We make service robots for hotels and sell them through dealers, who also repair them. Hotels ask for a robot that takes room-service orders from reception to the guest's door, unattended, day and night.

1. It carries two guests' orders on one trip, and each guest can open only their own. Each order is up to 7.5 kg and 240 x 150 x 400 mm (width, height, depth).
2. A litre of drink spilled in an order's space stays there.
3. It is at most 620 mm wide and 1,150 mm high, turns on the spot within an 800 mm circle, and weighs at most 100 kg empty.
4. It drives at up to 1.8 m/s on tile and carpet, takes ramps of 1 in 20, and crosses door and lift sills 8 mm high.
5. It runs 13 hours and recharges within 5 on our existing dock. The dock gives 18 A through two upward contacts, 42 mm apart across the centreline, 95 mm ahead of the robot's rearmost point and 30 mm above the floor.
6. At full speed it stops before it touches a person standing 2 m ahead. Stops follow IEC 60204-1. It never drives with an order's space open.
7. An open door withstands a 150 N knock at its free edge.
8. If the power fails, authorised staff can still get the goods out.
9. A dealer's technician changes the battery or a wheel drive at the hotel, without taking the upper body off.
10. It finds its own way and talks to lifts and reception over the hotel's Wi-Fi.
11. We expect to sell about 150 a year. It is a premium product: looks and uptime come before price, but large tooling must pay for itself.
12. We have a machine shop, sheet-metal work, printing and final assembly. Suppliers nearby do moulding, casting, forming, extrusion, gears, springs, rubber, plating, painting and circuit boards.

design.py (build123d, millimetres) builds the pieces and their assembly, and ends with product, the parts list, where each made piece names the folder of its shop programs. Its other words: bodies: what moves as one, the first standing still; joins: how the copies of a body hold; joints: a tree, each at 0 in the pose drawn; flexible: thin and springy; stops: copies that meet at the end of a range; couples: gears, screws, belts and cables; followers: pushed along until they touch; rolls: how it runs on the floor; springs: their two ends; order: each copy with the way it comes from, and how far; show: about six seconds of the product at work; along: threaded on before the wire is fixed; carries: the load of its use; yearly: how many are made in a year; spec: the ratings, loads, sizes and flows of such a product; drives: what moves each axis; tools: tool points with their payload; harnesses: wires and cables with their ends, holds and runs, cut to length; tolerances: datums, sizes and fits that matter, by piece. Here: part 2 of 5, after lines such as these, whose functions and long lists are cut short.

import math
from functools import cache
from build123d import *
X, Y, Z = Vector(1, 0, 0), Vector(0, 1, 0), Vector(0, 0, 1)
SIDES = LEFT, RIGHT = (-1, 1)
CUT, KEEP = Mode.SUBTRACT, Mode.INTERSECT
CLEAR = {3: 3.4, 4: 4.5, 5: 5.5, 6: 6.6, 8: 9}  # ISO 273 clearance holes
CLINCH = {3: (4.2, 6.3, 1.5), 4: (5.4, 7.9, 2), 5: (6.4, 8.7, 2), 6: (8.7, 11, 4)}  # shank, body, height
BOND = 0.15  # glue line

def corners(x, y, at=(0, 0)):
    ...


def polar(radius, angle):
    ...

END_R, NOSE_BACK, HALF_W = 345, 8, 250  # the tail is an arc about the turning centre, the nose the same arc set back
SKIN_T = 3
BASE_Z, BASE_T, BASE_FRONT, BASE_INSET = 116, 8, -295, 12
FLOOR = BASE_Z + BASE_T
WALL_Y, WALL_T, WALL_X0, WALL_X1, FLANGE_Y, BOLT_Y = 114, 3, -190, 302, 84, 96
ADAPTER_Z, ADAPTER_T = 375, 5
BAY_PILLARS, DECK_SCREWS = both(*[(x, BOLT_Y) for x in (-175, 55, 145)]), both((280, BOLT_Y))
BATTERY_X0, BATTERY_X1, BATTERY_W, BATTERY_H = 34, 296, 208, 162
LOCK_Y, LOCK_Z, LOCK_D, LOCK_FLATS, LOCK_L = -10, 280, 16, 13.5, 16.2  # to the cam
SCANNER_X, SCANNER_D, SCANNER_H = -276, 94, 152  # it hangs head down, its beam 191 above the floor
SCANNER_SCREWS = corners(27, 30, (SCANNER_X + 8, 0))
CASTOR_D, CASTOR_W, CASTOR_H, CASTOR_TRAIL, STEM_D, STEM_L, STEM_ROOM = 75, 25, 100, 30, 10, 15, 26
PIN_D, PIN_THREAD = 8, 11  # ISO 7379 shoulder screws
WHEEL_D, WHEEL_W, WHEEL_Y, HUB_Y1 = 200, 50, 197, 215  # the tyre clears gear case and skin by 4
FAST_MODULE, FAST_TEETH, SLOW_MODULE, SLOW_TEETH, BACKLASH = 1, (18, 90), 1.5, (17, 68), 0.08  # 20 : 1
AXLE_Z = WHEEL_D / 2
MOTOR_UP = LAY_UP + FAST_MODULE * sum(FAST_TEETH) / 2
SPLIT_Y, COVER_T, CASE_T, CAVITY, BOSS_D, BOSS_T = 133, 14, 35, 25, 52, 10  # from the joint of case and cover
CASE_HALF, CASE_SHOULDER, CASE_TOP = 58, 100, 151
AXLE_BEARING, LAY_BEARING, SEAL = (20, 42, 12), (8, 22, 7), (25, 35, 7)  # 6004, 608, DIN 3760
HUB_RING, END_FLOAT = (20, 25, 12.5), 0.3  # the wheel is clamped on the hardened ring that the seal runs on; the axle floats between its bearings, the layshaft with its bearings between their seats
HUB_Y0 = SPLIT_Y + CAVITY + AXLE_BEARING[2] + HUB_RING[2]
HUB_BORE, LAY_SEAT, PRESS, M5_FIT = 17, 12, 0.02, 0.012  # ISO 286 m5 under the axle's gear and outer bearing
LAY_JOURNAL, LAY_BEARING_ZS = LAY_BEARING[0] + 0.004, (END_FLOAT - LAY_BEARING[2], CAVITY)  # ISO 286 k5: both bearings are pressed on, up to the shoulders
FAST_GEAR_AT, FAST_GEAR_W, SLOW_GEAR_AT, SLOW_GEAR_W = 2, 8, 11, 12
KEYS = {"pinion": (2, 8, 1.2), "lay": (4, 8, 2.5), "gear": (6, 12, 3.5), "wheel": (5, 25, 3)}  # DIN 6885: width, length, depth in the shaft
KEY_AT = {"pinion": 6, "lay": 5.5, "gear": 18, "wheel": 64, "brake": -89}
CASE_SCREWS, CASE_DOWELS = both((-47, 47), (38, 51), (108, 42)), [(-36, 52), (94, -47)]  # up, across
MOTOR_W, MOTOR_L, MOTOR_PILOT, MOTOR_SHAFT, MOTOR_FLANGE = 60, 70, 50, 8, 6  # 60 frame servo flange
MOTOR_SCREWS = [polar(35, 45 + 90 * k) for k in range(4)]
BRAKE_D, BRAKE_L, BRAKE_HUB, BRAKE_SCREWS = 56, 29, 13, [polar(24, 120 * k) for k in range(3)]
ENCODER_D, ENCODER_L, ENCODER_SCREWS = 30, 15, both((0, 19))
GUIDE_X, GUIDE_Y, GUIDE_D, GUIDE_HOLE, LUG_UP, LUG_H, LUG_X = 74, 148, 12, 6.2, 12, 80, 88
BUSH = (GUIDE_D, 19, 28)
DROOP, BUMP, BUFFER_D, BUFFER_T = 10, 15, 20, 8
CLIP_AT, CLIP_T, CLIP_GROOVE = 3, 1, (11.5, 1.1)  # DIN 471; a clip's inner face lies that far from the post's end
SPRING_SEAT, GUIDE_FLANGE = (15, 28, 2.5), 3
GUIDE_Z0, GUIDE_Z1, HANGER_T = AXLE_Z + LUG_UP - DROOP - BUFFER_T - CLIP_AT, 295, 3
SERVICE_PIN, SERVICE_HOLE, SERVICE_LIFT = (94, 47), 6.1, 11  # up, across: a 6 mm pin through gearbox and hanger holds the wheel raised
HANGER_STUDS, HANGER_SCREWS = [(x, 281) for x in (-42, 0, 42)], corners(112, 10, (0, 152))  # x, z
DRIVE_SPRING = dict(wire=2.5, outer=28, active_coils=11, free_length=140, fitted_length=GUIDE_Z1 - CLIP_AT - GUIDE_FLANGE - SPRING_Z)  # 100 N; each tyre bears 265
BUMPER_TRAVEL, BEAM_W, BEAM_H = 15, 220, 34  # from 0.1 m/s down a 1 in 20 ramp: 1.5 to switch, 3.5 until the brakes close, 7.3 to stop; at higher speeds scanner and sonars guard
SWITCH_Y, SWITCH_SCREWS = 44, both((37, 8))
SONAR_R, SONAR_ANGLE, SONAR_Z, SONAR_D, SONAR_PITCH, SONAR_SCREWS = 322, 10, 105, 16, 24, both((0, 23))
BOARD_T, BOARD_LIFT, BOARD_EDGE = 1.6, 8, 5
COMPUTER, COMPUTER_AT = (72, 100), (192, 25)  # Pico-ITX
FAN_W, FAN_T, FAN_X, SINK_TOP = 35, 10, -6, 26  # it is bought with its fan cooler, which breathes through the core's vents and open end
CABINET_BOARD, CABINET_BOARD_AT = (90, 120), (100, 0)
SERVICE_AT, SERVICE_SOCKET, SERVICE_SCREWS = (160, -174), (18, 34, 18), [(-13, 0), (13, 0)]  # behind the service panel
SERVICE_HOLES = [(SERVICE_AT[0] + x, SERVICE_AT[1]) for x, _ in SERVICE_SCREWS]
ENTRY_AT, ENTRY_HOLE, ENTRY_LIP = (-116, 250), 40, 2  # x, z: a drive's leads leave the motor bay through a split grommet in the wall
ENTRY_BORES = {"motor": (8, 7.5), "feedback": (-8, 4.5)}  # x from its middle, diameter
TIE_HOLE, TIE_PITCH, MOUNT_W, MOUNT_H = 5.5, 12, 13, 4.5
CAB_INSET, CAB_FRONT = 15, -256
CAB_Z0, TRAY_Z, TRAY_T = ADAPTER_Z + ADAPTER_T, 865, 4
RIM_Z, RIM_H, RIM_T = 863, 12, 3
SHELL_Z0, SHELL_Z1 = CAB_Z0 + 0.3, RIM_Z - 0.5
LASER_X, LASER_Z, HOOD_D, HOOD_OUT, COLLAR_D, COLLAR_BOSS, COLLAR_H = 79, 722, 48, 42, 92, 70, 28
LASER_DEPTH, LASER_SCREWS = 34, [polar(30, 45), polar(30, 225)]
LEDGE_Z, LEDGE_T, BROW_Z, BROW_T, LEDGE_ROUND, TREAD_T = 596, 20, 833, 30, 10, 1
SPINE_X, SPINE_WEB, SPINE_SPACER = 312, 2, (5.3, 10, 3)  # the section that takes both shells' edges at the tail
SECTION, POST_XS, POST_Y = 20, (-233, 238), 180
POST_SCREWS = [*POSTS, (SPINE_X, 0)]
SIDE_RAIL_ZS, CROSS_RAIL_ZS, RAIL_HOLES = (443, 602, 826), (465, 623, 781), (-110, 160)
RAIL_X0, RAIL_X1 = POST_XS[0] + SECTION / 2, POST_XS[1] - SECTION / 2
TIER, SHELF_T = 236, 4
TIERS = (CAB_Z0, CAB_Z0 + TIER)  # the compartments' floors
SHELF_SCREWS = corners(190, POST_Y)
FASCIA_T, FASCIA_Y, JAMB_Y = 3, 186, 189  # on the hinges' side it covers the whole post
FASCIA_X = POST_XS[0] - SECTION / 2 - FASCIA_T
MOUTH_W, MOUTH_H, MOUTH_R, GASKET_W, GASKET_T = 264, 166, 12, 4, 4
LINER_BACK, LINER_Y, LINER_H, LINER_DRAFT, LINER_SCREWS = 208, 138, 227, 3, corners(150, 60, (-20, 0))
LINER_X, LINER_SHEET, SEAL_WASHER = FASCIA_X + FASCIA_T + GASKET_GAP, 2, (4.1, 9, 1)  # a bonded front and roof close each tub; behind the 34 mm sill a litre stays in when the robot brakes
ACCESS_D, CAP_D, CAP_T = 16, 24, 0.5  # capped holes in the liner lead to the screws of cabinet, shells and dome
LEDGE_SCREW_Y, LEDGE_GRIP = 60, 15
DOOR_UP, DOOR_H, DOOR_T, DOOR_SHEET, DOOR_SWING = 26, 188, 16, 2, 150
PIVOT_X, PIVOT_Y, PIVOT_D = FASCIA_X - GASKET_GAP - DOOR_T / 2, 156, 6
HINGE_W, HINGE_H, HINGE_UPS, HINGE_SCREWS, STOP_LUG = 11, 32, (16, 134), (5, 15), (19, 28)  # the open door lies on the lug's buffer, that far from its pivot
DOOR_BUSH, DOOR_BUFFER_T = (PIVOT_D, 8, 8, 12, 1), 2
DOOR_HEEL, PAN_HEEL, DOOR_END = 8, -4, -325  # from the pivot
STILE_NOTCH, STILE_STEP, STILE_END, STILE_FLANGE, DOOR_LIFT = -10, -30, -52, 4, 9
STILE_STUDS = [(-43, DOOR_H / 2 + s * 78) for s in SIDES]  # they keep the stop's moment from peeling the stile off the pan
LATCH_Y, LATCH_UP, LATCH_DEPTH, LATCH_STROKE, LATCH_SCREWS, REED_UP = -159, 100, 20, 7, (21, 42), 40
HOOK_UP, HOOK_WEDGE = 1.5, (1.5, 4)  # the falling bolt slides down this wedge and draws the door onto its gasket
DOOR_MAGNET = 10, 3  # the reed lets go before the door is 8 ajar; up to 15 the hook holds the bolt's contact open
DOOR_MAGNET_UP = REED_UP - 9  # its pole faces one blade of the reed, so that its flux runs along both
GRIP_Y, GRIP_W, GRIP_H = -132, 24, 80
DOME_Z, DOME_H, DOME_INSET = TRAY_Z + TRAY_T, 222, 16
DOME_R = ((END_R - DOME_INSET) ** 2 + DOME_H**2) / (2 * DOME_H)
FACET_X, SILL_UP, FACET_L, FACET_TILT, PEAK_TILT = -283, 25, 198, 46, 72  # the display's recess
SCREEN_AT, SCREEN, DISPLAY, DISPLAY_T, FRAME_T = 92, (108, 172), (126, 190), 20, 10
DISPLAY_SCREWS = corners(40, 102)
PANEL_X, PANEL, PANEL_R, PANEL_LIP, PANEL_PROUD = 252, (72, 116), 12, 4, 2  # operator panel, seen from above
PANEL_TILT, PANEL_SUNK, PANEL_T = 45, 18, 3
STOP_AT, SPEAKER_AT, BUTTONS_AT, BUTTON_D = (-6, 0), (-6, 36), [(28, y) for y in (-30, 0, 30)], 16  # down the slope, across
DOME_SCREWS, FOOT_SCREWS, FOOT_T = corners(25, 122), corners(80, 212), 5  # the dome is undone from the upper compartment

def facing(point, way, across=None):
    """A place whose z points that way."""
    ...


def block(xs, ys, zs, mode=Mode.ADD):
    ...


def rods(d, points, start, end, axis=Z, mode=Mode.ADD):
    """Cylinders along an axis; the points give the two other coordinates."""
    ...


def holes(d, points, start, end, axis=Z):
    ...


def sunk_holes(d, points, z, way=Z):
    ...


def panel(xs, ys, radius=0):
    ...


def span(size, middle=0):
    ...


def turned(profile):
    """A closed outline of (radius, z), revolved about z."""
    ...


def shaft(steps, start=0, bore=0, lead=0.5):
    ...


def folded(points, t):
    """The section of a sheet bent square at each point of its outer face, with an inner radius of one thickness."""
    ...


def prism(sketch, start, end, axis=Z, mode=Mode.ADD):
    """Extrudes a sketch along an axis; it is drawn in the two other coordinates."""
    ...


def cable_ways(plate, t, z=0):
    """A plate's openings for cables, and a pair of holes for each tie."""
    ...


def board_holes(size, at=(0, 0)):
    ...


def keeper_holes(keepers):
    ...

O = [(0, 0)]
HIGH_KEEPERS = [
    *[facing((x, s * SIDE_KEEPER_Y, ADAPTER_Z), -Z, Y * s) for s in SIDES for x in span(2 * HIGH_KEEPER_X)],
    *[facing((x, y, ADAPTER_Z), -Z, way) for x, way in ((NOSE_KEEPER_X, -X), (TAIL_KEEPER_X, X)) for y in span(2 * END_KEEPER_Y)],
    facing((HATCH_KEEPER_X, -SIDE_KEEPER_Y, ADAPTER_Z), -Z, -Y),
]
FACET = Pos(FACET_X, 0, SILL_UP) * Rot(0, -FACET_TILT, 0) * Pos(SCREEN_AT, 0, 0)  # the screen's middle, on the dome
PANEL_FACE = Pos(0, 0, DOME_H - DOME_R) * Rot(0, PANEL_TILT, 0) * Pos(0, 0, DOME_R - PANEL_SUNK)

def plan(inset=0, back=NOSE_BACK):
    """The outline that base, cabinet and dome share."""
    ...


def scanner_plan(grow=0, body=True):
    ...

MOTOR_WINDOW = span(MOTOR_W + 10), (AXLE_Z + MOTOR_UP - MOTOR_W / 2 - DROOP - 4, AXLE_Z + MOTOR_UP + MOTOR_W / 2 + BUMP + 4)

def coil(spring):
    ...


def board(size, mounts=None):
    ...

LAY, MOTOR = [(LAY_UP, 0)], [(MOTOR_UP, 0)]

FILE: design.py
def make_drive_hanger():
    reach, low, high, web = GUIDE_Y + 16, GUIDE_Z0 - HANGER_T, GUIDE_Z1 + HANGER_T, (WALL_Y, WALL_Y + HANGER_T)
    with BuildPart() as hanger:
        prism(folded([(reach, low), (WALL_Y, low), (WALL_Y, high), (reach, high)], HANGER_T), *span(2 * LUG_X + 4), X)
        prism(panel(span(246), (FLOOR + 7, FLOOR + 48), 6), *web, Y)
        prism(panel(span(2 * CASE_HALF + 4), (0, low + 25), 5), WALL_Y, reach, Y, CUT)
        prism(panel(*MOTOR_WINDOW, 5), *web, Y, CUT)
        holes(CLEAR[6], HANGER_STUDS + HANGER_SCREWS, *web, Y)
        holes(SERVICE_HOLE, [(SERVICE_PIN[1], AXLE_Z + SERVICE_PIN[0] + SERVICE_LIFT)], *web, Y)
        holes(GUIDE_HOLE, [(x, GUIDE_Y) for x in span(2 * GUIDE_X)], low, high)
        cable_ways("hanger", HANGER_T, GUIDE_Z1)
    return hanger.part


def case_outline(lugs=False):
    half = [(-CASE_HALF, CASE_HALF), *[(LUG_UP, CASE_HALF), (LUG_UP, LUG_X), (LUG_UP + LUG_H, LUG_X), (LUG_UP + LUG_H, CASE_HALF - 4)] * lugs,
            (CASE_SHOULDER, CASE_HALF - 4), (CASE_TOP, MOTOR_W / 2 + 3)]
    if not lugs:
        half[1:1] = [(LUG_UP + LUG_H - 12, CASE_HALF), (LUG_UP + LUG_H, CASE_HALF - 4)]
    with BuildSketch() as outline:
        Polygon(*[(u, -v) for u, v in half], *half[::-1], align=None)
        fillet(outline.vertices(), 5.5)
    return outline.sketch


def gear_room():
    with BuildSketch() as room:
        for at, d in ((O, SLOW_MODULE * (SLOW_TEETH[1] + 2) + 3), (LAY, FAST_MODULE * (FAST_TEETH[1] + 2) + 3), (MOTOR, 44)):
            with Locations(*at):
                Circle(d / 2)
    return room.sketch


AXLE_HOUSING, LAY_HOUSING = HOUSINGS = AXLE_BEARING[1] - 0.01, LAY_BEARING[1]
HOUSING_FITS = "M7", "H7"  # ISO 286: the axle's bearings are pressed into their seats, the layshaft's slide in
RELIEFS = 32, 16  # behind the bearings, clear of their inner rings
CASE_TAP, DOWEL_D, DOWEL_DEPTH = 14, 4, 7
DOWEL_SLOT_L, DOWEL_SLOT_W, DOWEL_SLOT_DEPTH = 5, DOWEL_D + 0.02, 8.5  # its flanks take an ISO 2338 m6 pin
DOWEL_SLOT = facing(CASE_DOWELS[1], Z, Vector(CASE_DOWELS[0]) - Vector(CASE_DOWELS[1]))


def make_gear_case():
    with BuildPart() as case:
        prism(case_outline(lugs=True), 0, CASE_T)
        rods(BOSS_D, O, CASE_T, CASE_T + BOSS_T)
        prism(gear_room(), 0, CAVITY, mode=CUT)
        holes(AXLE_HOUSING, O, CAVITY, CAVITY + AXLE_BEARING[2])
        holes(RELIEFS[0], O, 0, CASE_T + BOSS_T)
        holes(SEAL[1], O, CASE_T + BOSS_T - SEAL[2], CASE_T + BOSS_T)
        holes(LAY_HOUSING, LAY, CAVITY, CAVITY + LAY_BEARING[2])
        holes(RELIEFS[1], LAY, CAVITY, CAVITY + LAY_BEARING[2] + 0.5)
        holes(4, CASE_SCREWS, 0, CASE_TAP)
        holes(DOWEL_D, CASE_DOWELS, 0, DOWEL_DEPTH)
        holes(SERVICE_HOLE, [SERVICE_PIN], 0, CASE_T)
        holes(BUSH[1], [(v, GUIDE_Y - SPLIT_Y) for v in span(2 * GUIDE_X)], LUG_UP, LUG_UP + LUG_H, X)
        lead_in(case, (AXLE_HOUSING, CAVITY), (LAY_HOUSING, CAVITY), (SEAL[1], CASE_T + BOSS_T))
    return case.part


def lead_in(builder, *mouths):
    """Chamfers the mouths of seats, each given by diameter and z."""
    chamfer([e for e in builder.edges().filter_by(GeomType.CIRCLE) if any(abs(2 * e.radius - d) + abs(e.arc_center.Z - z) < 0.01 for d, z in mouths)], 0.4)


COUNTERBORE, PILOT_DEPTH, PINION_HOLE = (8, 4.5), 3, 24


def dowel_slot():
    """The first dowel places the cover; the second only clocks it, in a slot that points at the first."""
    with BuildSketch() as slot:
        with Locations(DOWEL_SLOT):
            SlotOverall(DOWEL_SLOT_L, DOWEL_SLOT_W)
    return slot.sketch


def make_gear_cover():
    with BuildPart() as cover:
        prism(case_outline(), -COVER_T, 0)
        for at, d, (*_, width), relief in zip((O, LAY), HOUSINGS, (AXLE_BEARING, LAY_BEARING), RELIEFS):
            holes(d, at, -width, 0)
            holes(relief, at, -width - 0.5, 0)
        holes(PINION_HOLE, MOTOR, -COVER_T, 0)
        holes(MOTOR_PILOT, MOTOR, -COVER_T, PILOT_DEPTH - COVER_T)
        holes(4, [(MOTOR_UP + u, v) for u, v in MOTOR_SCREWS], -COVER_T, 0)
        holes(CLEAR[4], CASE_SCREWS, -COVER_T, 0)
        holes(COUNTERBORE[0], CASE_SCREWS, -COVER_T, COUNTERBORE[1] - COVER_T)
        holes(DOWEL_D, CASE_DOWELS[:1], -COVER_T, 0)
        prism(dowel_slot(), -DOWEL_SLOT_DEPTH, 0, mode=CUT)
        holes(SERVICE_HOLE, [SERVICE_PIN], -COVER_T, 0)
        lead_in(cover, (AXLE_HOUSING, 0), (LAY_HOUSING, 0), (MOTOR_PILOT, -COVER_T))
    return cover.part


def tooth_ring(module, count):
    """The outline of a spur gear with 20 degree involute flanks and a tooth on +x."""
    pitch = module * count / 2
    base, tip, root = pitch * math.cos(math.radians(20)), pitch + module + 0.2, pitch - 1.25 * module
    involute = lambda r: math.degrees(math.tan(a := math.acos(base / r)) - a)
    half = lambda r: 90 / count - math.degrees(BACKLASH / 2 / pitch) + involute(pitch) - involute(max(r, base))
    foot = max(base, root)
    with BuildSketch() as ring:
        with BuildLine():
            for k in range(count):
                at = lambda r, s, k=k: polar(r, 360 * k / count + s * half(r))
                for s in SIDES:
                    ThreePointArc(at(foot, s), at((foot + tip) / 2, s), at(tip, s))
                    if foot > root:
                        Line(at(root, s), at(foot, s))
                Line(at(tip, -1), at(tip, 1))
                Line(at(root, 1), at(root, -1, k + 1))
        make_face()
    return ring.sketch


def cut_teeth(module, count, start, end):
    with BuildSketch() as gaps:
        Circle(module * (count / 2 + 2))
        add(tooth_ring(module, count), mode=CUT)
    prism(gaps.sketch, start, end, mode=CUT)


def keyway_top(key, bore):
    return bore / 2 + KEYS[key][0] - KEYS[key][2] + 0.2


def hub_keyway(key, bore, start, end):
    block((0, keyway_top(key, bore)), span(KEYS[key][0]), (start, end), CUT)


def key_place(key, d, at=None):
    return facing((d / 2 - KEYS[key][2], 0, KEY_AT[at or key]), X, Z)


@cache
def parallel_key(key):
    width, length, _ = KEYS[key]
    with BuildPart() as bar:
        with BuildSketch():
            SlotOverall(length, width)
        extrude(amount=width)
    return bar.part


def shaft_keyway(key, d, at=None):
    with Locations(key_place(key, d, at)):
        add(parallel_key(key), mode=CUT)


FAST_GEAR_END, SLOW_GEAR_END = FAST_GEAR_AT + FAST_GEAR_W, SLOW_GEAR_AT + SLOW_GEAR_W
PINION_BORE = MOTOR_SHAFT + 0.02  # it slides onto its key, with retaining compound
MOTOR_PINION = shaft([(FAST_MODULE * (FAST_TEETH[0] + 2), FAST_GEAR_END + 1)], FAST_GEAR_AT - 1, PINION_BORE, 0.3)
LAY_GEAR = shaft([(FAST_MODULE * (FAST_TEETH[1] + 2), FAST_GEAR_END)], FAST_GEAR_AT, LAY_SEAT)
AXLE_GEAR = shaft([(SLOW_MODULE * (SLOW_TEETH[1] + 2), SLOW_GEAR_END), (27.5, CAVITY)], SLOW_GEAR_AT, AXLE_BEARING[0])
LAYSHAFT = shaft([(LAY_JOURNAL, END_FLOAT), (LAY_SEAT + PRESS, FAST_GEAR_END), (SLOW_MODULE * (SLOW_TEETH[0] + 2), SLOW_GEAR_END + 1), (11.5, CAVITY), (LAY_JOURNAL, CAVITY + LAY_BEARING[2])], LAY_BEARING_ZS[0])
AXLE_END, AXLE_TAP = HUB_Y1 - SPLIT_Y - 0.5, (6, 20)
AXLE = shaft([(AXLE_BEARING[0], END_FLOAT), (26, SLOW_GEAR_AT), (AXLE_BEARING[0] + M5_FIT, HUB_Y0 - SPLIT_Y - 0.5), (HUB_BORE - 0.03, AXLE_END)], -AXLE_BEARING[2])


def gear(blank, module, count, key, bore):
    with BuildPart() as wheel:
        add(turned(blank))
        cut_teeth(module, count, 0, CAVITY)
        hub_keyway(key, bore, 0, CAVITY)
    return wheel.part


def make_motor_pinion():
    return gear(MOTOR_PINION, FAST_MODULE, FAST_TEETH[0], "pinion", MOTOR_SHAFT)


def make_lay_gear():
    return gear(LAY_GEAR, FAST_MODULE, FAST_TEETH[1], "lay", LAY_SEAT)


def make_axle_gear():
    return gear(AXLE_GEAR, SLOW_MODULE, SLOW_TEETH[1], "gear", AXLE_BEARING[0])


def make_layshaft():
    with BuildPart() as layshaft:
        add(turned(LAYSHAFT))
        cut_teeth(SLOW_MODULE, SLOW_TEETH[0], 0, CAVITY)
        shaft_keyway("lay", LAY_SEAT)
    return layshaft.part


def make_axle():
    with BuildPart() as axle:
        add(turned(AXLE))
        shaft_keyway("gear", AXLE_BEARING[0])
        shaft_keyway("wheel", HUB_BORE)
        holes(AXLE_TAP[0], O, AXLE_END - AXLE_TAP[1], AXLE_END)
    return axle.part


GUIDE_L, GUIDE_TAP = GUIDE_Z1 - GUIDE_Z0, (6, 18)
GUIDE_POST = shaft([(GUIDE_D, GUIDE_L)])
SPRING_GUIDE = shaft([(DRIVE_SPRING["outer"] + 1, GUIDE_FLANGE), (BUFFER_D, GUIDE_FLANGE + DRIVE_SPRING["fitted_length"] - BUMP - BUFFER_T)], bore=GUIDE_D + 0.2)


def make_guide_post():
    """Its two clips keep gearbox, spring and buffers together under preload, so that they go into the hanger as one."""
    root, width = CLIP_GROOVE
    with BuildPart() as post:
        add(turned(GUIDE_POST))
        holes(GUIDE_TAP[0], O, 0, GUIDE_TAP[1])
        holes(GUIDE_TAP[0], O, GUIDE_L - GUIDE_TAP[1], GUIDE_L)
        with Locations(Z * (CLIP_AT - width), Z * (GUIDE_L - CLIP_AT)):
            add(ring(root, 2 * GUIDE_D, width), mode=CUT)
    return post.part


def make_spring_guide():
    return turned(SPRING_GUIDE)


def make_buffer():
    with BuildPart() as buffer:
        rods(BUFFER_D + 1, O, 0, BUFFER_T)
        holes(GUIDE_D - 0.3, O, 0, BUFFER_T)
    return buffer.part


def make_drive_spring():
    return coil(DRIVE_SPRING)

# ======== Cabinet
def shell_half(side):
    with BuildPart() as shell:
        prism(plan(CAB_INSET), 0, SHELL_Z1 - SHELL_Z0)
        prism(plan(CAB_INSET + SKIN_T), 0, SHELL_Z1, mode=CUT)
        block((CAB_FRONT, END_R), (side * (SPINE_WEB / 2 + 0.5), side * END_R), (0, SHELL_Z1), KEEP)
        with Locations(facing((LASER_X, side * (HALF_W - CAB_INSET), LASER_Z - SHELL_Z0), Y * side, Z)):
            holes(HOOD_D + 2, O, -SKIN_T, 0)
            holes(CLEAR[3], LASER_SCREWS, -SKIN_T, 0)
    return shell.part


def make_left_shell():
    return shell_half(LEFT)


def make_right_shell():
    return shell_half(RIGHT)


COLLAR_FLANGE, COLLAR_ROUND, COLLAR_TAP = 9, 6, 12


def make_laser_collar():
    with BuildPart() as collar:
        rods(COLLAR_D, O, 0, COLLAR_FLANGE)
        fillet(collar.edges().sort_by(Axis.Z)[-1], COLLAR_ROUND)
        rods(COLLAR_BOSS, O, 0, COLLAR_H)
        fillet(collar.edges().sort_by(Axis.Z)[-1], COLLAR_ROUND)
        holes(HOOD_D + 1, O, 0, COLLAR_H)
        holes(3, LASER_SCREWS, 0, COLLAR_TAP)
    return collar.part


def ledge_plan(inset=0):
    with BuildSketch() as outline:
        add(plan(CAB_INSET + inset))
        add(panel((-END_R, FASCIA_X), span(2 * (FASCIA_Y - inset))), mode=KEEP)
    return outline.sketch


def ledge(t):
    screws = [(y, t / 2) for y in span(2 * LEDGE_SCREW_Y)]
    with BuildPart() as lip:
        prism(plan(CAB_INSET), 0, t)
        fillet(lip.edges().group_by(Axis.Z)[0], LEDGE_ROUND)
        block((-END_R, FASCIA_X), span(2 * FASCIA_Y), (0, t), KEEP)
        holes(CLEAR[4], screws, -END_R, FASCIA_X, X)
        holes(8, screws, -END_R, FASCIA_X - LEDGE_GRIP, X)
    return lip.part


def make_ledge():
    return ledge(LEDGE_T)


def make_brow():
    return ledge(BROW_T)


def make_tread():
    with BuildPart() as tread:
        prism(ledge_plan(5), 0, TREAD_T)
    return tread.part


def rim_section():
    """A low half-round; its flat back lies on x = 0."""
    with BuildSketch() as section:
        with BuildLine():
            back = Polyline((1, RIM_H / 2), (0, RIM_H / 2), (0, -RIM_H / 2), (1, -RIM_H / 2))
            ThreePointArc(back @ 1, (RIM_T, 0), back @ 0)
        make_face()
    return section.sketch


RIM_INSET, RIM_GAP = CAB_INSET - 0.1, 0.6


def make_rim():
    joint = Vector(0, HALF_W - RIM_INSET, 0)  # on the right side
    with BuildPart() as rim:
        for edge in plan(RIM_INSET).wire().order_edges():
            out = (edge % 0).cross(Z)
            out *= math.copysign(1, out.dot(edge @ 0))
            sweep(Plane(edge @ 0, out, out.cross(Z)) * rim_section(), edge)
        block(span(RIM_GAP), span(20, joint.Y), span(20), CUT)
    return rim.part


# ---- Frame and compartments
def make_adapter_plate():
    with BuildPart() as plate:
        prism(plan(CAB_INSET + 1), 0, ADAPTER_T)
        sunk_holes(6, BAY_PILLARS, ADAPTER_T)
        sunk_holes(4, keeper_holes(HIGH_KEEPERS), ADAPTER_T)
        holes(CLEAR[5], POST_SCREWS, 0, ADAPTER_T)
        holes(4, LINER_SCREWS, 0, ADAPTER_T)
        holes(3, SERVICE_HOLES, 0, ADAPTER_T)
        cable_ways("adapter", ADAPTER_T)
    return plate.part


@cache
def slotted_section():
    """20 x 20 section, slot 6, with a core for M5."""
    h = SECTION / 2
    with BuildSketch() as section:
        RectangleRounded(SECTION, SECTION, 1.5)
        with PolarLocations(0, 4):
            Polygon((4, -2.8), (6.7, -5.5), (h - 1.8, -5.5), (h - 1.8, -3.1), (h, -3.1), (h, 3.1), (h - 1.8, 3.1), (h - 1.8, 5.5), (6.7, 5.5), (4, 2.8), align=None, mode=CUT)
        Circle(2.1, mode=CUT)
    return section.sketch


END_TAP, SLOT_DEPTH, HEAD_ROOM, BAR_HOLE, TAB_HOLE = 16, 6, 10, 5.2, 6  # the shells' screws have 0.5 to either side
POST_BAR = TRAY_Z - CAB_Z0, [z - CAB_Z0 for z in SIDE_RAIL_ZS], [z - CAB_Z0 for z in CROSS_RAIL_ZS], BAR_HOLE  # length, cross holes along x and along y, their size
SIDE_BAR = RAIL_X1 - RAIL_X0, [], [x - RAIL_X0 for x in RAIL_HOLES], TAB_HOLE
CROSS_BAR = 2 * POST_Y - SECTION, [], []


def frame_bar(length, along_x, along_y, size=None):
    with BuildPart() as bar:
        prism(slotted_section(), 0, length)
        holes(5, O, 0, END_TAP)
        holes(5, O, length - END_TAP, length)
        for s in SIDES if along_x else ():
            holes(HEAD_ROOM, [(0, z) for z in along_x], s * (SECTION / 2 - SLOT_DEPTH), s * SECTION, X)
        for axis, heights in ((X, along_x), (Y, along_y)):
            if heights:
                holes(size, [(0, z) for z in heights], *span(SECTION), axis)
    return bar.part


def make_frame_post():
    return frame_bar(*POST_BAR)


def make_side_rail():
    return frame_bar(*SIDE_BAR)


def make_cross_rail():
    return frame_bar(*CROSS_BAR)


def spine_section():
    """An H with a groove for each shell, on a stem that ends in a port for M5."""
    outer, inner = END_R - CAB_INSET + BOND - SPINE_X, END_R - CAB_INSET - SKIN_T - 0.2 - SPINE_X
    with BuildSketch() as section:
        Circle(4.5)
        add(panel((0, outer), span(SPINE_WEB)))
        add(panel((inner - SPINE_WEB, inner), span(20), 0.8))
        add(panel((outer, outer + 1.6), span(16), 0.7))
        Circle(2.1, mode=CUT)
    return section.sketch


SPINE_L = TRAY_Z - SPINE_SPACER[2] - CAB_Z0


def make_spine():
    with BuildPart() as spine:
        prism(spine_section(), 0, SPINE_L)
        holes(5, O, 0, END_TAP)
        holes(5, O, SPINE_L - END_TAP, SPINE_L)
    return spine.part


def make_shelf():
    with BuildPart() as shelf:
        prism(panel((RAIL_X0 + 1, RAIL_X1 - 1), span(2 * POST_Y + SECTION), 4), 0, SHELF_T)
        holes(CLEAR[5], SHELF_SCREWS, 0, SHELF_T)
        holes(4, LINER_SCREWS, 0, SHELF_T)
    return shelf.part


def make_top_tray():
    with BuildPart() as tray:
        prism(plan(CAB_INSET), 0, TRAY_T)
        holes(CLEAR[5], POST_SCREWS, 0, TRAY_T)
        holes(CLEAR[4], DOME_SCREWS, 0, TRAY_T)
        holes(3, board_holes(CABINET_BOARD, CABINET_BOARD_AT), 0, TRAY_T)
        cable_ways("tray", TRAY_T)
    return tray.part


TAB_D, TAB_REACH = 40, HALF_W - CAB_INSET - SKIN_T - BOND - POST_Y - SECTION / 2
TAB_FOOT, TAB_WAIST = TAB_REACH - 2.5, 11


def make_shell_tab():
    with BuildPart() as tab:
        add(turned([(0, 0), (5.8, 0), (6.5, TAB_FOOT), (TAB_D / 2, TAB_FOOT), (TAB_D / 2, TAB_REACH), (0, TAB_REACH)]))
        for turn in (0, 90):
            loft([Pos(0, 0, z) * Rot(0, 0, turn) * panel(span(length), span(t)) for z, length, t in ((4, 10, 1), (TAB_FOOT, TAB_D - 4, 1.9))])  # ribs
        add(turned([(0, 0), (3, 0), (2.9, TAB_WAIST), (3.7, TAB_REACH), (0, TAB_REACH)]), mode=CUT)
    return tab.part


LINER_R, LINER_LEAN = 25, math.tan(math.radians(LINER_DRAFT))
ACCESS = [facing((x, y, SKIN_T), Z) for x, y in BAY_PILLARS] + [
    facing((x, s * (LINER_Y - SKIN_T + (z - floor) * LINER_LEAN), z - floor), (0, -s, LINER_LEAN)) for s in SIDES for x in RAIL_HOLES for z, floor in zip(SIDE_RAIL_ZS[::2], TIERS)]


def liner_body(depth, height):
    """The tub; its front is trimmed off."""
    with BuildPart() as body:
        inset = depth * (1 - LINER_LEAN)
        extrude(Pos(0, 0, depth) * panel((FASCIA_X - 30, LINER_BACK - inset), span(2 * (LINER_Y - inset)), LINER_R - inset), height - depth, taper=-LINER_DRAFT)
        fillet(body.edges().group_by(Axis.Z)[0], 10 - depth)
    return body.part


def make_liner():
    with BuildPart() as liner:
        add(liner_body(0, LINER_H))
        add(liner_body(SKIN_T, LINER_H + 1), mode=CUT)
        split(bisect_by=Plane.YZ.offset(LINER_X + LINER_SHEET + BOND))
        holes(CLEAR[4], LINER_SCREWS, 0, SKIN_T)
        with Locations(*ACCESS):
            holes(ACCESS_D, O, -SKIN_T - 1, 1)
    return liner.part


def make_liner_front():
    top = LINER_H + BOND + LINER_SHEET
    with BuildPart() as front:
        with BuildSketch(Plane.YZ):
            Polygon(*[(s * (LINER_Y + z * LINER_LEAN), z) for s, z in ((-1, 0), (1, 0), (1, top), (-1, top))], align=None)
            add(panel(span(MOUTH_W), span(MOUTH_H, DOOR_UP + DOOR_H / 2), MOUTH_R), mode=CUT)
        extrude(amount=LINER_SHEET)
    return front.part


def make_liner_roof():
    out = LINER_H * LINER_LEAN
    with BuildPart() as roof:
        block((LINER_X + LINER_SHEET + BOND, LINER_BACK + out), span(2 * (LINER_Y + out)), (0, LINER_SHEET))
        fillet(roof.edges().filter_by(Axis.Z).group_by(Axis.X)[-1], LINER_R + out)
        holes(ACCESS_D, DOME_SCREWS, 0, LINER_SHEET)
    return roof.part


DOOR_ZS = [z + DOOR_UP for z in TIERS]
LEDGE_SCREWS = [(y, z) for z in (LEDGE_Z + LEDGE_T / 2, BROW_Z + BROW_T / 2) for y in span(2 * LEDGE_SCREW_Y)]
HINGE_ZS = [z + up for z in DOOR_ZS for up in HINGE_UPS]
FASCIA_SCREWS = [(-POST_Y, 483), (-POST_Y, 786), *[(POST_Y, z + up) for z in HINGE_ZS for up in span(HINGE_H + 12, HINGE_H / 2)]]
HINGE_HOLES = [(PIVOT_Y, z + up) for z in HINGE_ZS for up in HINGE_SCREWS]
LATCH_HOLES = [(LATCH_Y, z + LATCH_UP + up) for z in DOOR_ZS for up in LATCH_SCREWS]
TONGUE_W, TONGUE_H = 6, 16


def make_fascia():
    sheet = 0, FASCIA_T
    with BuildPart() as fascia:
        prism(panel((-FASCIA_Y + 1, JAMB_Y), (CAB_Z0 + TREAD_T + 0.5, RIM_Z - 0.5), 2), *sheet, X)
        for z in DOOR_ZS:
            prism(panel(span(MOUTH_W), span(MOUTH_H, z + DOOR_H / 2), MOUTH_R), *sheet, X, CUT)
            prism(panel(span(TONGUE_W + 8, LATCH_Y), (z + LATCH_UP - TONGUE_H - 2, z + LATCH_UP + HOOK_UP + DOOR_LIFT + 1), 2), *sheet, X, CUT)
        holes(CLEAR[5], FASCIA_SCREWS, *sheet, X)
        holes(CLEAR[4], HINGE_HOLES, *sheet, X)
        holes(CLINCH[3][0], LATCH_HOLES, *sheet, X)
        holes(CLINCH[4][0], LEDGE_SCREWS, *sheet, X)
    return fascia.part


def make_door_gasket():
    with BuildPart() as gasket:
        prism(panel(span(MOUTH_H + 2 * GASKET_W), span(MOUTH_W + 2 * GASKET_W), MOUTH_R + GASKET_W), 0, GASKET_T)
        prism(panel(span(MOUTH_H), span(MOUTH_W), MOUTH_R), 0, GASKET_T, mode=CUT)
    return gasket.part


HINGE_BACK, HINGE_TAP, PIVOT_DEPTH, PIVOT_SEAT = FASCIA_X - PIVOT_X, 12, 11, PIVOT_D - 0.03  # reamed under size, so that the pin is a press fit


def make_hinge_block():
    h, (near, far), throat = HINGE_W / 2, STOP_LUG, (6, 12)
    lug = [Vector(-DOOR_T / 2 - behind, -run).rotate(Axis.Z, -DOOR_SWING) for behind, run in ((DOOR_BUFFER_T + 3, far), (DOOR_BUFFER_T, far), (DOOR_BUFFER_T, near))]
    with BuildPart() as hinge:
        with BuildSketch() as outline:
            Polygon((-h, -h), (HINGE_BACK, -h), (HINGE_BACK, lug[0].Y), *[(p.X, p.Y) for p in lug], throat, (throat[0], h), (-h, h), align=None)
            fillet([v for v in outline.vertices() if v.X <= throat[0] and v.Y <= throat[1]], 3.5)
        extrude(amount=HINGE_H)
        holes(4, [(0, up) for up in HINGE_SCREWS], HINGE_BACK - HINGE_TAP, HINGE_BACK, X)
        holes(PIVOT_SEAT, O, HINGE_H - PIVOT_DEPTH, HINGE_H)
    return hinge.part


def make_door_buffer():
    with BuildPart() as buffer:
        prism(panel(span(HINGE_H), span(STOP_LUG[1] - STOP_LUG[0]), 1), 0, DOOR_BUFFER_T)
    return buffer.part


# The door's pieces: the origin is on the pivot, at the door's lower edge.
DOOR_FACE, DOOR_BACK = span(DOOR_T)
STILE_XS, STILE_ZS = span(DOOR_T - 2 * DOOR_SHEET), (2 * DOOR_SHEET + 0.5, DOOR_H - 2 * DOOR_SHEET - 0.5)


def grip():
    return panel(span(GRIP_W, GRIP_Y - PIVOT_Y), span(GRIP_H, DOOR_H / 2), 10)


def make_door_pan():
    with BuildPart() as pan:
        prism(folded([(DOOR_BACK, 0), (DOOR_FACE, 0), (DOOR_FACE, DOOR_H), (DOOR_BACK, DOOR_H)], DOOR_SHEET), DOOR_END, PAN_HEEL, Y)
        prism(grip(), DOOR_FACE, 0, X, CUT)
        holes(4, STILE_STUDS, DOOR_FACE, 0, X)
    return pan.part


EYE_ZS, EYE_DEPTH = [up + HINGE_H + DOOR_BUSH[4] for up in HINGE_UPS], 10


def stile_notches():
    """They clear the hinge blocks, with room to lift the door onto its pins."""
    with BuildSketch() as notches:
        for low, eye in zip((0, HINGE_UPS[1] - DOOR_LIFT - 2), EYE_ZS):
            add(panel((STILE_NOTCH, 2 * DOOR_HEEL), (low, eye), 3.5))
    return notches.sketch


def make_hinge_stile():
    with BuildPart() as stile:
        block(STILE_XS, (STILE_END, DOOR_HEEL), STILE_ZS)
        prism(stile_notches(), *STILE_XS, X, CUT)
        block((STILE_XS[0] + STILE_FLANGE, DOOR_BACK), (STILE_END, STILE_STEP), STILE_ZS, CUT)
        holes(CLEAR[4], STILE_STUDS, *STILE_XS, X)
        holes(DOOR_BUSH[1], O, EYE_ZS[0], EYE_ZS[0] + EYE_DEPTH)
        holes(DOOR_BUSH[1], O, EYE_ZS[1], DOOR_H)  # the upper eye is drilled from above
    return stile.part


TONGUE_Y, TONGUE_TAP = LATCH_Y - PIVOT_Y, 11
TONGUE_SCREWS = [(TONGUE_Y, z) for z in span(8, LATCH_UP - TONGUE_H / 2)]


def make_latch_stile():
    with BuildPart() as stile:
        block(STILE_XS, (DOOR_END, GRIP_Y - PIVOT_Y + GRIP_W / 2 + 16), STILE_ZS)
        prism(panel(span(GRIP_W + 12, GRIP_Y - PIVOT_Y + 6), span(GRIP_H, DOOR_H / 2), 10), DOOR_FACE, STILE_XS[1] - 1.5, X, CUT)  # finger room
        holes(DOOR_MAGNET[0] + 0.2, [(TONGUE_Y, DOOR_MAGNET_UP)], STILE_XS[1] - DOOR_MAGNET[1], DOOR_BACK, X)
        with Locations(*[facing((STILE_XS[0], *p), -X) for p in TONGUE_SCREWS]):
            sunk_holes(3, O, 0)
    return stile.part


def make_latch_tongue():
    """Its ramp lifts the bolt, which drops down the hook's wedge and locks behind its square foot."""
    root, bolt, low, notch = STILE_XS[1], HINGE_BACK + FASCIA_T + LATCH_DEPTH / 2, LATCH_UP - TONGUE_H, LATCH_UP - 6
    catch, top, (draw, fall) = bolt + 4.1, LATCH_UP + HOOK_UP, HOOK_WEDGE
    with BuildPart() as tongue:
        with BuildSketch(Plane.XZ.offset(-TONGUE_Y)):
            Polygon((root, low), (bolt + 20, low), (bolt + 20, notch), (bolt + 8, top), (catch + draw, top), (catch, top - fall), (catch, notch),
                    (bolt - 5, notch), (bolt - 5, LATCH_UP), (root, LATCH_UP), align=None)
        extrude(amount=TONGUE_W / 2, both=True)
        holes(3, TONGUE_SCREWS, root, root + TONGUE_TAP, X)
    return tongue.part


def make_door_lining():
    with BuildPart() as lining:
        prism(panel((LATCH_Y - PIVOT_Y + 10, -10), STILE_ZS, 3), STILE_XS[1], DOOR_BACK, X)
    return lining.part


# ======== Dome
@cache
def cupola(depth=0):
    """An arc from nose to tail, over sections that pass from the cabinet's plan to an oval; it runs on below the dome's edge."""
    foot, count = math.asin((END_R - DOME_INSET) / DOME_R), 48
    inset = DOME_INSET + depth * math.sin(foot)
    edge = plan(inset).wire()
    start = edge.param_at_point((0, HALF_W - inset, 0))
    rim = [edge @ ((start + k / count) % 1) for k in range(count)]
    oval = [p / math.hypot(p.X / (END_R - inset), p.Y / (HALF_W - inset)) for p in rim]
    sections = []
    for step in range(-1, 11):
        angle = foot * (1 - 0.097 * step)
        size, up = math.sin(angle) / math.sin(foot), Z * (DOME_H - DOME_R + (DOME_R - depth) * math.cos(angle))
        points = [(o + (p - o) * size) * size + up for p, o in zip(rim, oval)]
        sections.append(Face(Wire(Edge.make_spline(points, periodic=True, parameters=list(range(count + 1))))))
    with BuildPart() as body:
        loft(sections)
    return body.part


@cache
def dome_body(depth=0, bottom=0):
    """The dome with the display's recess: a sill, a flat facet and a peak."""
    with BuildSketch() as recess:
        with BuildLine():
            sill = Line((-2 * END_R, SILL_UP), (FACET_X, SILL_UP))
            facet = PolarLine(sill @ 1, FACET_L, FACET_TILT)
            peak = PolarLine(facet @ 1, 90, PEAK_TILT)
            Polyline(peak @ 1, (-2 * END_R, (peak @ 1).Y), sill @ 0)
        make_face()
        fillet(recess.vertices(), 6)
        if depth:
            offset(amount=depth)
    with BuildPart() as body:
        add(cupola(depth))
        prism(recess.sketch, -END_R, END_R, Y, CUT)
        fillet([e for e in body.edges(Select.LAST) if e.geom_type != GeomType.LINE and e.center().X < -100 and e.center().Z > 0], 7 - depth)
        split(bisect_by=Plane.XY.offset(bottom))
    return body.part


def screen_window():
    return panel(span(polar(SCREEN[0], FACET_TILT)[0], FACET.position.X), span(SCREEN[1]), 6.5)


def panel_window(grow=0):
    return panel(span(PANEL[0] + 2 * grow, PANEL_X), span(PANEL[1] + 2 * grow), PANEL_R + grow)


def make_dome():
    with BuildPart() as dome:
        add(dome_body(bottom=2 * BOND))
        add(dome_body(SKIN_T, -15), mode=CUT)
        prism(screen_window(), 0, DOME_H, mode=CUT)
        prism(panel_window(), 0, DOME_H, mode=CUT)
    return dome.part


def make_operator_panel():
    def lip():
        with BuildPart() as flange:
            prism(panel_window(PANEL_LIP), 0, DOME_H)
            add(cupola(-BOND), mode=CUT)
        return flange.part

    def above(grow, level):
        with BuildPart() as well:
            prism(panel_window(grow), 0, DOME_H)
            split(bisect_by=Plane(PANEL_FACE).offset(level))
        return well.part

    with BuildPart() as pod:
        add(above(-0.5, -PANEL_T))
        add(lip())
        add(cupola(-PANEL_PROUD), mode=KEEP)
        add(above(-3, 0), mode=CUT)
        with Locations(PANEL_FACE):
            holes(BUTTON_D + 0.3, [STOP_AT, *BUTTONS_AT], -PANEL_T, 0)  # 16 mm cut-outs, IEC 60947-5-1
            with Locations(SPEAKER_AT):
                holes(3, O + [polar(7, 60 * k) for k in range(6)], -PANEL_T, 0)
    return pod.part


def make_dome_rib():
    (x, y), top = FOOT_SCREWS[-1], FOOT_T + 18
    with BuildPart() as rib:
        block(span(2 * x + 20), (-END_R, 8 - y), (FOOT_T, top))
        add(cupola(SKIN_T + BOND), mode=KEEP)
        block(span(2 * x - 20), (-y - 6, 0), (FOOT_T + 3, top), CUT)
        holes(5, FOOT_SCREWS[:2], FOOT_T, FOOT_T + 10)
    return rib.part


def make_dome_foot():
    (x, y), (u, v) = FOOT_SCREWS[1], DOME_SCREWS[1]
    half = [(x + 10, y - 10), (x + 10, y + 10), (u + 8, v + 10)]
    with BuildPart() as foot:
        with BuildSketch() as outline:
            Polygon(*half, *[(-a, b) for a, b in half[::-1]], align=None)
            fillet(outline.vertices(), 6)
        extrude(amount=FOOT_T)
        sunk_holes(4, FOOT_SCREWS[:2], 0, -Z)
        holes(4, DOME_SCREWS[:2], 0, FOOT_T)
    return foot.part


def make_display_frame():
    with BuildPart() as frame:
        prism(panel(span(DISPLAY[0] + 12), span(DISPLAY[1] + 28), 18), -FRAME_T, 0)
        prism(panel(span(DISPLAY[0] + 1), span(DISPLAY[1] + 1), 6), -FRAME_T, 0, mode=CUT)
        holes(4, DISPLAY_SCREWS, -FRAME_T, -2)
    return frame.part


# ======== Standard parts
HEX_KEY = {3: 2, 4: 2.5, 5: 3, 6: 4}
ACROSS_FLATS = {3: 5.5, 4: 7, 5: 8, 6: 10, 10: 16, 16: 19}


def hexagon(flats, start, end, mode=Mode.ADD):
    with BuildSketch() as outline:
        RegularPolygon(flats / 2, 6, major_radius=False)
    prism(outline.sketch, start, end, mode=mode)


def screw(d, length, head):
    top = head[-1][1]
    with BuildPart() as body:
        add(turned([(0, -length), (0.4 * d, -length), (d / 2, 0.1 * d - length), *head, (0, top)]))
        hexagon(HEX_KEY[d], top - 0.4 * d, top, CUT)
    return body.part


@cache
def cap_screw(d, length):
    r = {3: 5.5, 4: 7, 5: 8.5, 6: 10}[d] / 2
    return screw(d, length, [(d / 2, 0), (r, 0), (r, 0.9 * d), (r - 0.1 * d, d)])


@cache
def button_screw(d, length):
    r = {3: 5.7, 4: 7.6, 5: 9.5, 6: 10.5}[d] / 2
    return screw(d, length, [(d / 2, 0), (r, 0), (r, 0.08 * d), (0.8 * r, 0.35 * d), (0.5 * r, 0.55 * d)])


@cache
def sunk_screw(d, length):
    return screw(d, length, [(d / 2, -0.62 * d), (1.12 * d, 0)])


@cache
def ring(bore, outside, height):
    with BuildPart() as body:
        rods(outside, O, 0, height)
        if bore:
            holes(bore, O, 0, height)
    return body.part


@cache
def dowel(d, length):
    return turned(shaft([(d, length)], lead=0.1 * d))


@cache
def insert(d, length):
    return turned([(d / 2, -length), (d / 2 + 0.5, -length), (d / 2 + 0.5, 0), (d / 2, 0)])


@cache
def nut(d, height):
    with BuildPart() as body:
        hexagon(ACROSS_FLATS[d], 0, height)
        holes(d, O, 0, height)
    return body.part


def make_arm_nut():
    with BuildPart() as body:
        add(nut(6, 5.2))
        add(ring(6, 9, 7))
    return body.part


@cache
def clinch_nut(d):
    shank, outside, height = CLINCH[d]
    return turned([(d / 2, -0.9), (shank / 2, -0.9), (shank / 2, 0), (outside / 2, 0), (outside / 2, height), (d / 2, height)])


STUD_L = {3: 5, 4: 8, 6: 12}  # the pillars' male ends
SOCKET_L = {3: 5.5, 4: 10, 6: 14}


@cache
def pillar(d, length):
    with BuildPart() as body:
        hexagon(ACROSS_FLATS[d], 0, length)
        rods(d, O, -STUD_L[d], 0)
        holes(d, O, length - SOCKET_L[d], length)
    return body.part


@cache
def flanged_bush(bore, seat, length, flange, t):
    inner, outer = bore / 2 + 0.03, seat / 2 + 0.03  # running play inside, press outside
    return turned([(inner, t - length), (outer, t - length), (outer, 0), (flange / 2, 0), (flange / 2, t), (inner, t)])


@cache
def bearing_ring(size, outer):
    bore, outside, width = size
    race = bore + 0.32 * (outside - bore)
    return turned(shaft([(outside, width)], bore=race + 0.1, lead=0.4) if outer else shaft([(race, width)], bore=bore, lead=0.4))


def make_slot_nut():
    with BuildPart() as body:
        prism(panel(span(10), span(5.8)), -1.8, -0.6)
        with BuildSketch(Plane.YZ):
            Polygon((-5, -1.8), (-5, -3.2), (-2.8, -5.4), (2.8, -5.4), (5, -3.2), (5, -1.8), align=None)
        extrude(amount=5, both=True)
        holes(5, O, -6, 0)
    return body.part


def make_tie_mount():
    with BuildPart() as mount:
        prism(panel(span(MOUNT_W), span(MOUNT_W), 1.5), 0, 1.2)
        block(span(9), span(5), (0, MOUNT_H))
        block(span(5), span(5), (1.2, MOUNT_H - 1.2), CUT)
    return mount.part


@cache
def snap_bush(hole, plate):
    r, bore, catch = hole / 2, hole / 2 - 1.5, -plate - 0.1
    with BuildPart() as bush:
        add(turned([(bore, catch - 3), (r - 0.6, catch - 3), (r + 0.4, catch), (r - 0.1, catch), (r - 0.1, 0), (r + 2, 0), (r + 2, 1.5), (bore + 1, 1.5), (bore, 0.5)]))
        with PolarLocations(r, 4):
            block(span(6), span(1), (catch - 3, 0), CUT)
    return bush.part


def make_entry_grommet():
    r, back = ENTRY_HOLE / 2, -WALL_T - ENTRY_LIP
    with BuildPart() as entry:
        add(turned([(0, back), (r - 0.5, back), (r + 1.5, -WALL_T), (r, -WALL_T), (r, 0), (r + 3, 0), (r + 3, ENTRY_LIP), (0, ENTRY_LIP)]))
        for x, d in ENTRY_BORES.values():
            holes(d, [(x, 0)], back, ENTRY_LIP)
            block((x, math.copysign(ENTRY_HOLE, x)), span(0.2), (back, ENTRY_LIP), CUT)  # the lead is laid in through this slit
    return entry.part


@cache
def shoulder_screw(length):
    with BuildPart() as pin:  # ISO 7379
        add(turned(shaft([(6, 0), (PIN_D, length), (13, length + 5.5)], -PIN_THREAD, lead=0.3)))
        hexagon(4, length + 2, length + 5.5, CUT)
    return pin.part


def make_circlip():
    r = CLIP_GROOVE[0] / 2
    with BuildPart() as clip:  # DIN 471
        rods(2 * r + 3, [(0, 0.4)], 0, CLIP_T)
        prism(panel(span(10), (-8, -3.5), 1.5), 0, CLIP_T)
        holes(2 * r, O, 0, CLIP_T)
        block(span(3.3), (-2 * r, 0), (0, CLIP_T), CUT)
        holes(1.7, [(x, -6.4) for x in span(6.7)], 0, CLIP_T)
    return clip.part


def make_guide_bush():
    bore, outside, length = BUSH
    return turned(shaft([(outside + PRESS, 0)], -length, bore + 0.04))


def make_hub_ring():
    bore, outside, length = HUB_RING
    return turned(shaft([(outside, length)], bore=bore, lead=0.3))


def make_fascia_screw():
    with BuildPart() as body:
        add(button_screw(5, 8))
        rods(1.2, O, 0, 2.5)
    return body.part


# ======== Bought units
CASTOR_AXLE = [(CASTOR_TRAIL, CASTOR_D / 2 - CASTOR_H)]


def make_castor_head():
    r = STEM_D / 2
    return turned([(0, -9.9), (8.5, -9.9), (8.5, -7.9), (6, -7.9), (6, -5), (22, -5), (22, -2), (20, 0), (r, 0), (r, STEM_L - 1), (r - 1, STEM_L), (0, STEM_L)])


def make_castor_fork():
    with BuildPart() as fork:
        rods(44, O, -7.7, -5.2)
        block(span(31), span(34), (-7.7, -5.2))
        for s in SIDES:
            with BuildSketch(Plane.XZ.offset(s * 15.75)):
                (x, z), = CASTOR_AXLE
                Polygon((-15.5, -5.2), (-15.5, -8), (x - 8, z - 6), (x + 9.5, z + 3), (15.5, -5.2), align=None)
                with Locations(*CASTOR_AXLE):
                    Circle(10.4)
            extrude(amount=1.25, both=True)
            rods(13.6, CASTOR_AXLE, s * 17, s * 20.2, Y)
        rods(8, CASTOR_AXLE, -17, 17, Y)
        holes(12.2, O, -8, 0)
    return fork.part


def make_castor_wheel():
    with BuildPart() as wheel:
        rods(CASTOR_D, CASTOR_AXLE, *span(CASTOR_W), Y)
        fillet(wheel.edges().filter_by(GeomType.CIRCLE), 5)
        for s in SIDES:
            holes(55, CASTOR_AXLE, s * 6, s * CASTOR_W, Y)
        rods(18, CASTOR_AXLE, *span(28.6), Y)
        holes(8.2, CASTOR_AXLE, *span(30), Y)
    return wheel.part


def make_drive_wheel():
    tread, hub = span(WHEEL_W, WHEEL_Y - SPLIT_Y), (HUB_Y0 - SPLIT_Y, HUB_Y1 - SPLIT_Y)
    with BuildPart() as wheel:
        rods(WHEEL_D, O, *tread)
        fillet(wheel.edges().filter_by(GeomType.CIRCLE), 14)
        holes(125, O, *tread)
        rods(125, O, *span(8, WHEEL_Y - SPLIT_Y))
        holes(24, [polar(42, 72 * k + 36) for k in range(5)], *tread)
        rods(40, O, *hub)
        holes(HUB_BORE, O, *hub)
        lead_in(wheel, (HUB_BORE, hub[0]))
        hub_keyway("wheel", HUB_BORE, *hub)
    return wheel.part


MOTOR_BACK = -COVER_T - MOTOR_L
BRAKE_BACK = MOTOR_BACK - BRAKE_L

def make_motor_stator():
    with BuildPart() as stator:
        prism(panel(span(MOTOR_W), span(MOTOR_W), 4), MOTOR_BACK, -COVER_T)
        for u, v in corners(MOTOR_W / 2, MOTOR_W / 2):
            prism(panel(span(20, u), span(20, v), 4), MOTOR_BACK, -COVER_T - MOTOR_FLANGE, mode=CUT)
        rods(MOTOR_PILOT - 0.04, O, -COVER_T, 2.5 - COVER_T)
        holes(CLEAR[4], MOTOR_SCREWS, MOTOR_BACK, -COVER_T)
        holes(3, BRAKE_SCREWS, MOTOR_BACK, MOTOR_BACK + 8)
        holes(MOTOR_SHAFT + 0.1, O, MOTOR_BACK, 0)
        holes(31, O, MOTOR_BACK + 11.8, -COVER_T - 9.8)
    return stator.part


def make_motor_rotor():
    with BuildPart() as rotor:
        add(turned(shaft([(MOTOR_SHAFT, MOTOR_BACK + 12), (30, -COVER_T - 10), (MOTOR_SHAFT, FAST_GEAR_END + 1.5)], BRAKE_BACK - 11, lead=0.3)))
        shaft_keyway("pinion", MOTOR_SHAFT)
        shaft_keyway("pinion", MOTOR_SHAFT, "brake")
    return rotor.part


def make_brake_body():
    with BuildPart() as body:
        rods(BRAKE_D, O, BRAKE_BACK, MOTOR_BACK - 9.4)
        rods(BRAKE_D - 1, O, MOTOR_BACK - 9.2, MOTOR_BACK - 6.2)
        rods(BRAKE_D, O, MOTOR_BACK - 2, MOTOR_BACK)  # the counter plate
        rods(5.5, BRAKE_SCREWS, BRAKE_BACK, MOTOR_BACK)
        holes(20, O, BRAKE_BACK, MOTOR_BACK)
        holes(3.2, BRAKE_SCREWS, BRAKE_BACK, MOTOR_BACK)
        holes(3, ENCODER_SCREWS, BRAKE_BACK, BRAKE_BACK + 6)
    return body.part


def make_brake_disc():
    """It floats on the square hub, so that the armature clamps it on the counter plate."""
    with BuildPart() as disc:
        rods(40, O, MOTOR_BACK - 6.1, MOTOR_BACK - 2.1)
        prism(panel(span(BRAKE_HUB + 0.08), span(BRAKE_HUB + 0.08), 1), BRAKE_BACK, MOTOR_BACK, mode=CUT)
    return disc.part


def make_brake_hub():
    with BuildPart() as hub:
        prism(panel(span(BRAKE_HUB), span(BRAKE_HUB), 1.5), MOTOR_BACK - 10, MOTOR_BACK - 0.5)
        holes(PINION_BORE, O, BRAKE_BACK, MOTOR_BACK)
        hub_keyway("pinion", MOTOR_SHAFT, BRAKE_BACK, MOTOR_BACK)
    return hub.part


def make_encoder_body():
    with BuildPart() as body:
        rods(ENCODER_D, O, BRAKE_BACK - ENCODER_L, BRAKE_BACK)
        prism(panel(span(9), span(46), 4), BRAKE_BACK - 2, BRAKE_BACK)
        holes(3.2, ENCODER_SCREWS, BRAKE_BACK - 2, BRAKE_BACK)
        holes(26, O, BRAKE_BACK - ENCODER_L + 2, BRAKE_BACK)
    return body.part


def make_encoder_disc():
    return turned(shaft([(24, BRAKE_BACK - 9), (12, BRAKE_BACK - 2)], BRAKE_BACK - 10, MOTOR_SHAFT, 0.2))


BATTERY_STEP = 240, 20, 112  # x, y, z of the recess that takes the plugs and the lock


def make_battery():
    with BuildPart() as pack:
        prism(panel((BATTERY_X0, BATTERY_X1), span(BATTERY_W), 8), 0, BATTERY_H)
        x, y, z = BATTERY_STEP
        block((x, BATTERY_X1), (-BATTERY_W, y), (z, BATTERY_H), CUT)
        prism(panel(span(100), (60, 88), 10), BATTERY_X1 - 20, BATTERY_X1, X, CUT)  # hand grip
        prism(panel(span(96), span(28), 4), BATTERY_X0, BATTERY_X1, X, CUT)  # passes over the lock of the opened door
    return pack.part


def make_scanner():
    r = SCANNER_D / 2
    with BuildPart() as scanner:
        prism(scanner_plan(), -90, 0)
        add(turned([(0, -90), (0, -SCANNER_H), (r - 3, -SCANNER_H), (r, 3 - SCANNER_H), (r, -132), (r - 9, -90)]))
        holes(5, [(x - SCANNER_X, y) for x, y in SCANNER_SCREWS], -9, 0)
    return scanner.part


def make_sonar_pair():
    h = BASE_Z - SONAR_Z
    with BuildPart() as sonar:
        prism(panel(span(12), span(54), 2), -h, h)
        rods(SONAR_D, [(y, 0) for y in span(SONAR_PITCH)], 0, 19.5, X)
        holes(CLEAR[3], SONAR_SCREWS, -h, h)
    return sonar.part


SWITCH_XS, PLUNGER_L = (19, 53), 29


def make_bumper_switch():
    with BuildPart() as switch:
        block(SWITCH_XS, span(24), (0, 14))
        holes(CLEAR[3], SWITCH_SCREWS, 0, 14)
        holes(5.1, [(0, 7)], 0, PLUNGER_L + BUMPER_TRAVEL + 1, X)
    return switch.part


def make_switch_plunger():
    with BuildPart() as plunger:
        rods(5, [(0, 7)], 0, PLUNGER_L, X)
    return plunger.part


CAM_TAP = -LOCK_L - 1.8, 6 - LOCK_L


def make_lock_body():
    with BuildPart() as barrel:
        rods(LOCK_D, O, 0.2 - LOCK_L, 0)
        block(span(LOCK_D), span(LOCK_FLATS), (-LOCK_L, 0), KEEP)
        rods(19, O, 0, 2)
        holes(11.1, O, -LOCK_L, 2)
    return barrel.part


def make_lock_plug():
    with BuildPart() as plug:
        rods(11, O, -LOCK_L, 2)
        block(span(6), span(6), (CAM_TAP[0], -LOCK_L))
        block(span(2.3), span(6.8), (-9, 2), CUT)
        holes(4, O, *CAM_TAP)
    return plug.part


def make_lock_cam():
    with BuildPart() as cam:
        prism(panel((-6.5, 30), span(13), 3), -LOCK_L - 2, -LOCK_L)
        block(span(6), span(6), (-LOCK_L - 2, -LOCK_L), CUT)
    return cam.part


def make_computer():
    (length, width), fan = COMPUTER, (SINK_TOP, SINK_TOP + FAN_T)
    with BuildPart() as computer:
        add(board(COMPUTER))
        block((-24, 12), span(60), (BOARD_T, 8))
        for k in range(7):
            block(span(2, -23 + 5.6 * k), span(60), (8, SINK_TOP))  # heat sink
        prism(panel(span(FAN_W, FAN_X), span(FAN_W), 3), *fan)
        holes(FAN_W - 2, [(FAN_X, 0)], *fan)
        rods(FAN_W / 2, [(FAN_X, 0)], *fan)
        block((length / 2 - 21, length / 2), span(60), (BOARD_T, 17))  # network sockets
        block((-length / 2, 9 - length / 2), span(16), (BOARD_T, 11))  # supply and bus socket
        block(span(36), (width / 2 - 12, width / 2), (BOARD_T, 30))  # radio, with two aerial sockets
    return computer.part


def make_service_socket():
    width, length, height = SERVICE_SOCKET
    with BuildPart() as socket:
        block(span(width), span(length), (-height, 0))
        prism(panel(span(34), span(10), 3), -2, 0)
        block(span(11.9), (-length / 2, 13 - length / 2), span(8.4, -height / 2), CUT)  # RJ45, IEC 60603-7
        holes(CLEAR[3], SERVICE_SCREWS, -2, 0)
    return socket.part


def make_aerial():
    return turned([(0, 0), (14, 0), (14, 9), (5, 13), (4, 52), (0, 52)])


def make_side_laser():
    with BuildPart() as laser:
        rods(HOOD_D, O, -SKIN_T, HOOD_OUT)
        fillet(laser.edges().sort_by(Axis.Z)[-1], 3)
        prism(panel(span(60), span(60), 6), -SKIN_T - LASER_DEPTH, -SKIN_T)
        holes(CLEAR[3], LASER_SCREWS, -SKIN_T - LASER_DEPTH, -SKIN_T)
    return laser.part


def make_latch_body():
    with BuildPart() as body:
        block(span(LATCH_DEPTH), span(16), (3, 63))
        block(span(8.2), span(8.2), (3, 9 + LATCH_STROKE), CUT)
        holes(CLEAR[3], [(0, up) for up in LATCH_SCREWS], *span(LATCH_DEPTH), X)
    return body.part


def make_latch_bolt():
    with BuildPart() as bolt:
        block(span(8), span(8), (-5, 9))
        chamfer(bolt.edges().group_by(Axis.Z)[0].sort_by(Axis.X)[0], 4.5)
    return bolt.part


def make_door_switch():
    with BuildPart() as reed:
        block((0, 7), span(14), span(28))
    return reed.part


def make_display():
    with BuildPart() as display:
        prism(panel(span(DISPLAY[0]), span(DISPLAY[1]), 6), -DISPLAY_T, 0)
        prism(panel(span(94), span(DISPLAY[1] + 24), 4), -FRAME_T - 2, -FRAME_T)
        holes(CLEAR[3], DISPLAY_SCREWS, -DISPLAY_T, 0)
    return display.part


STOP_TRAVEL, BUTTON_DEPTH = 4, 26
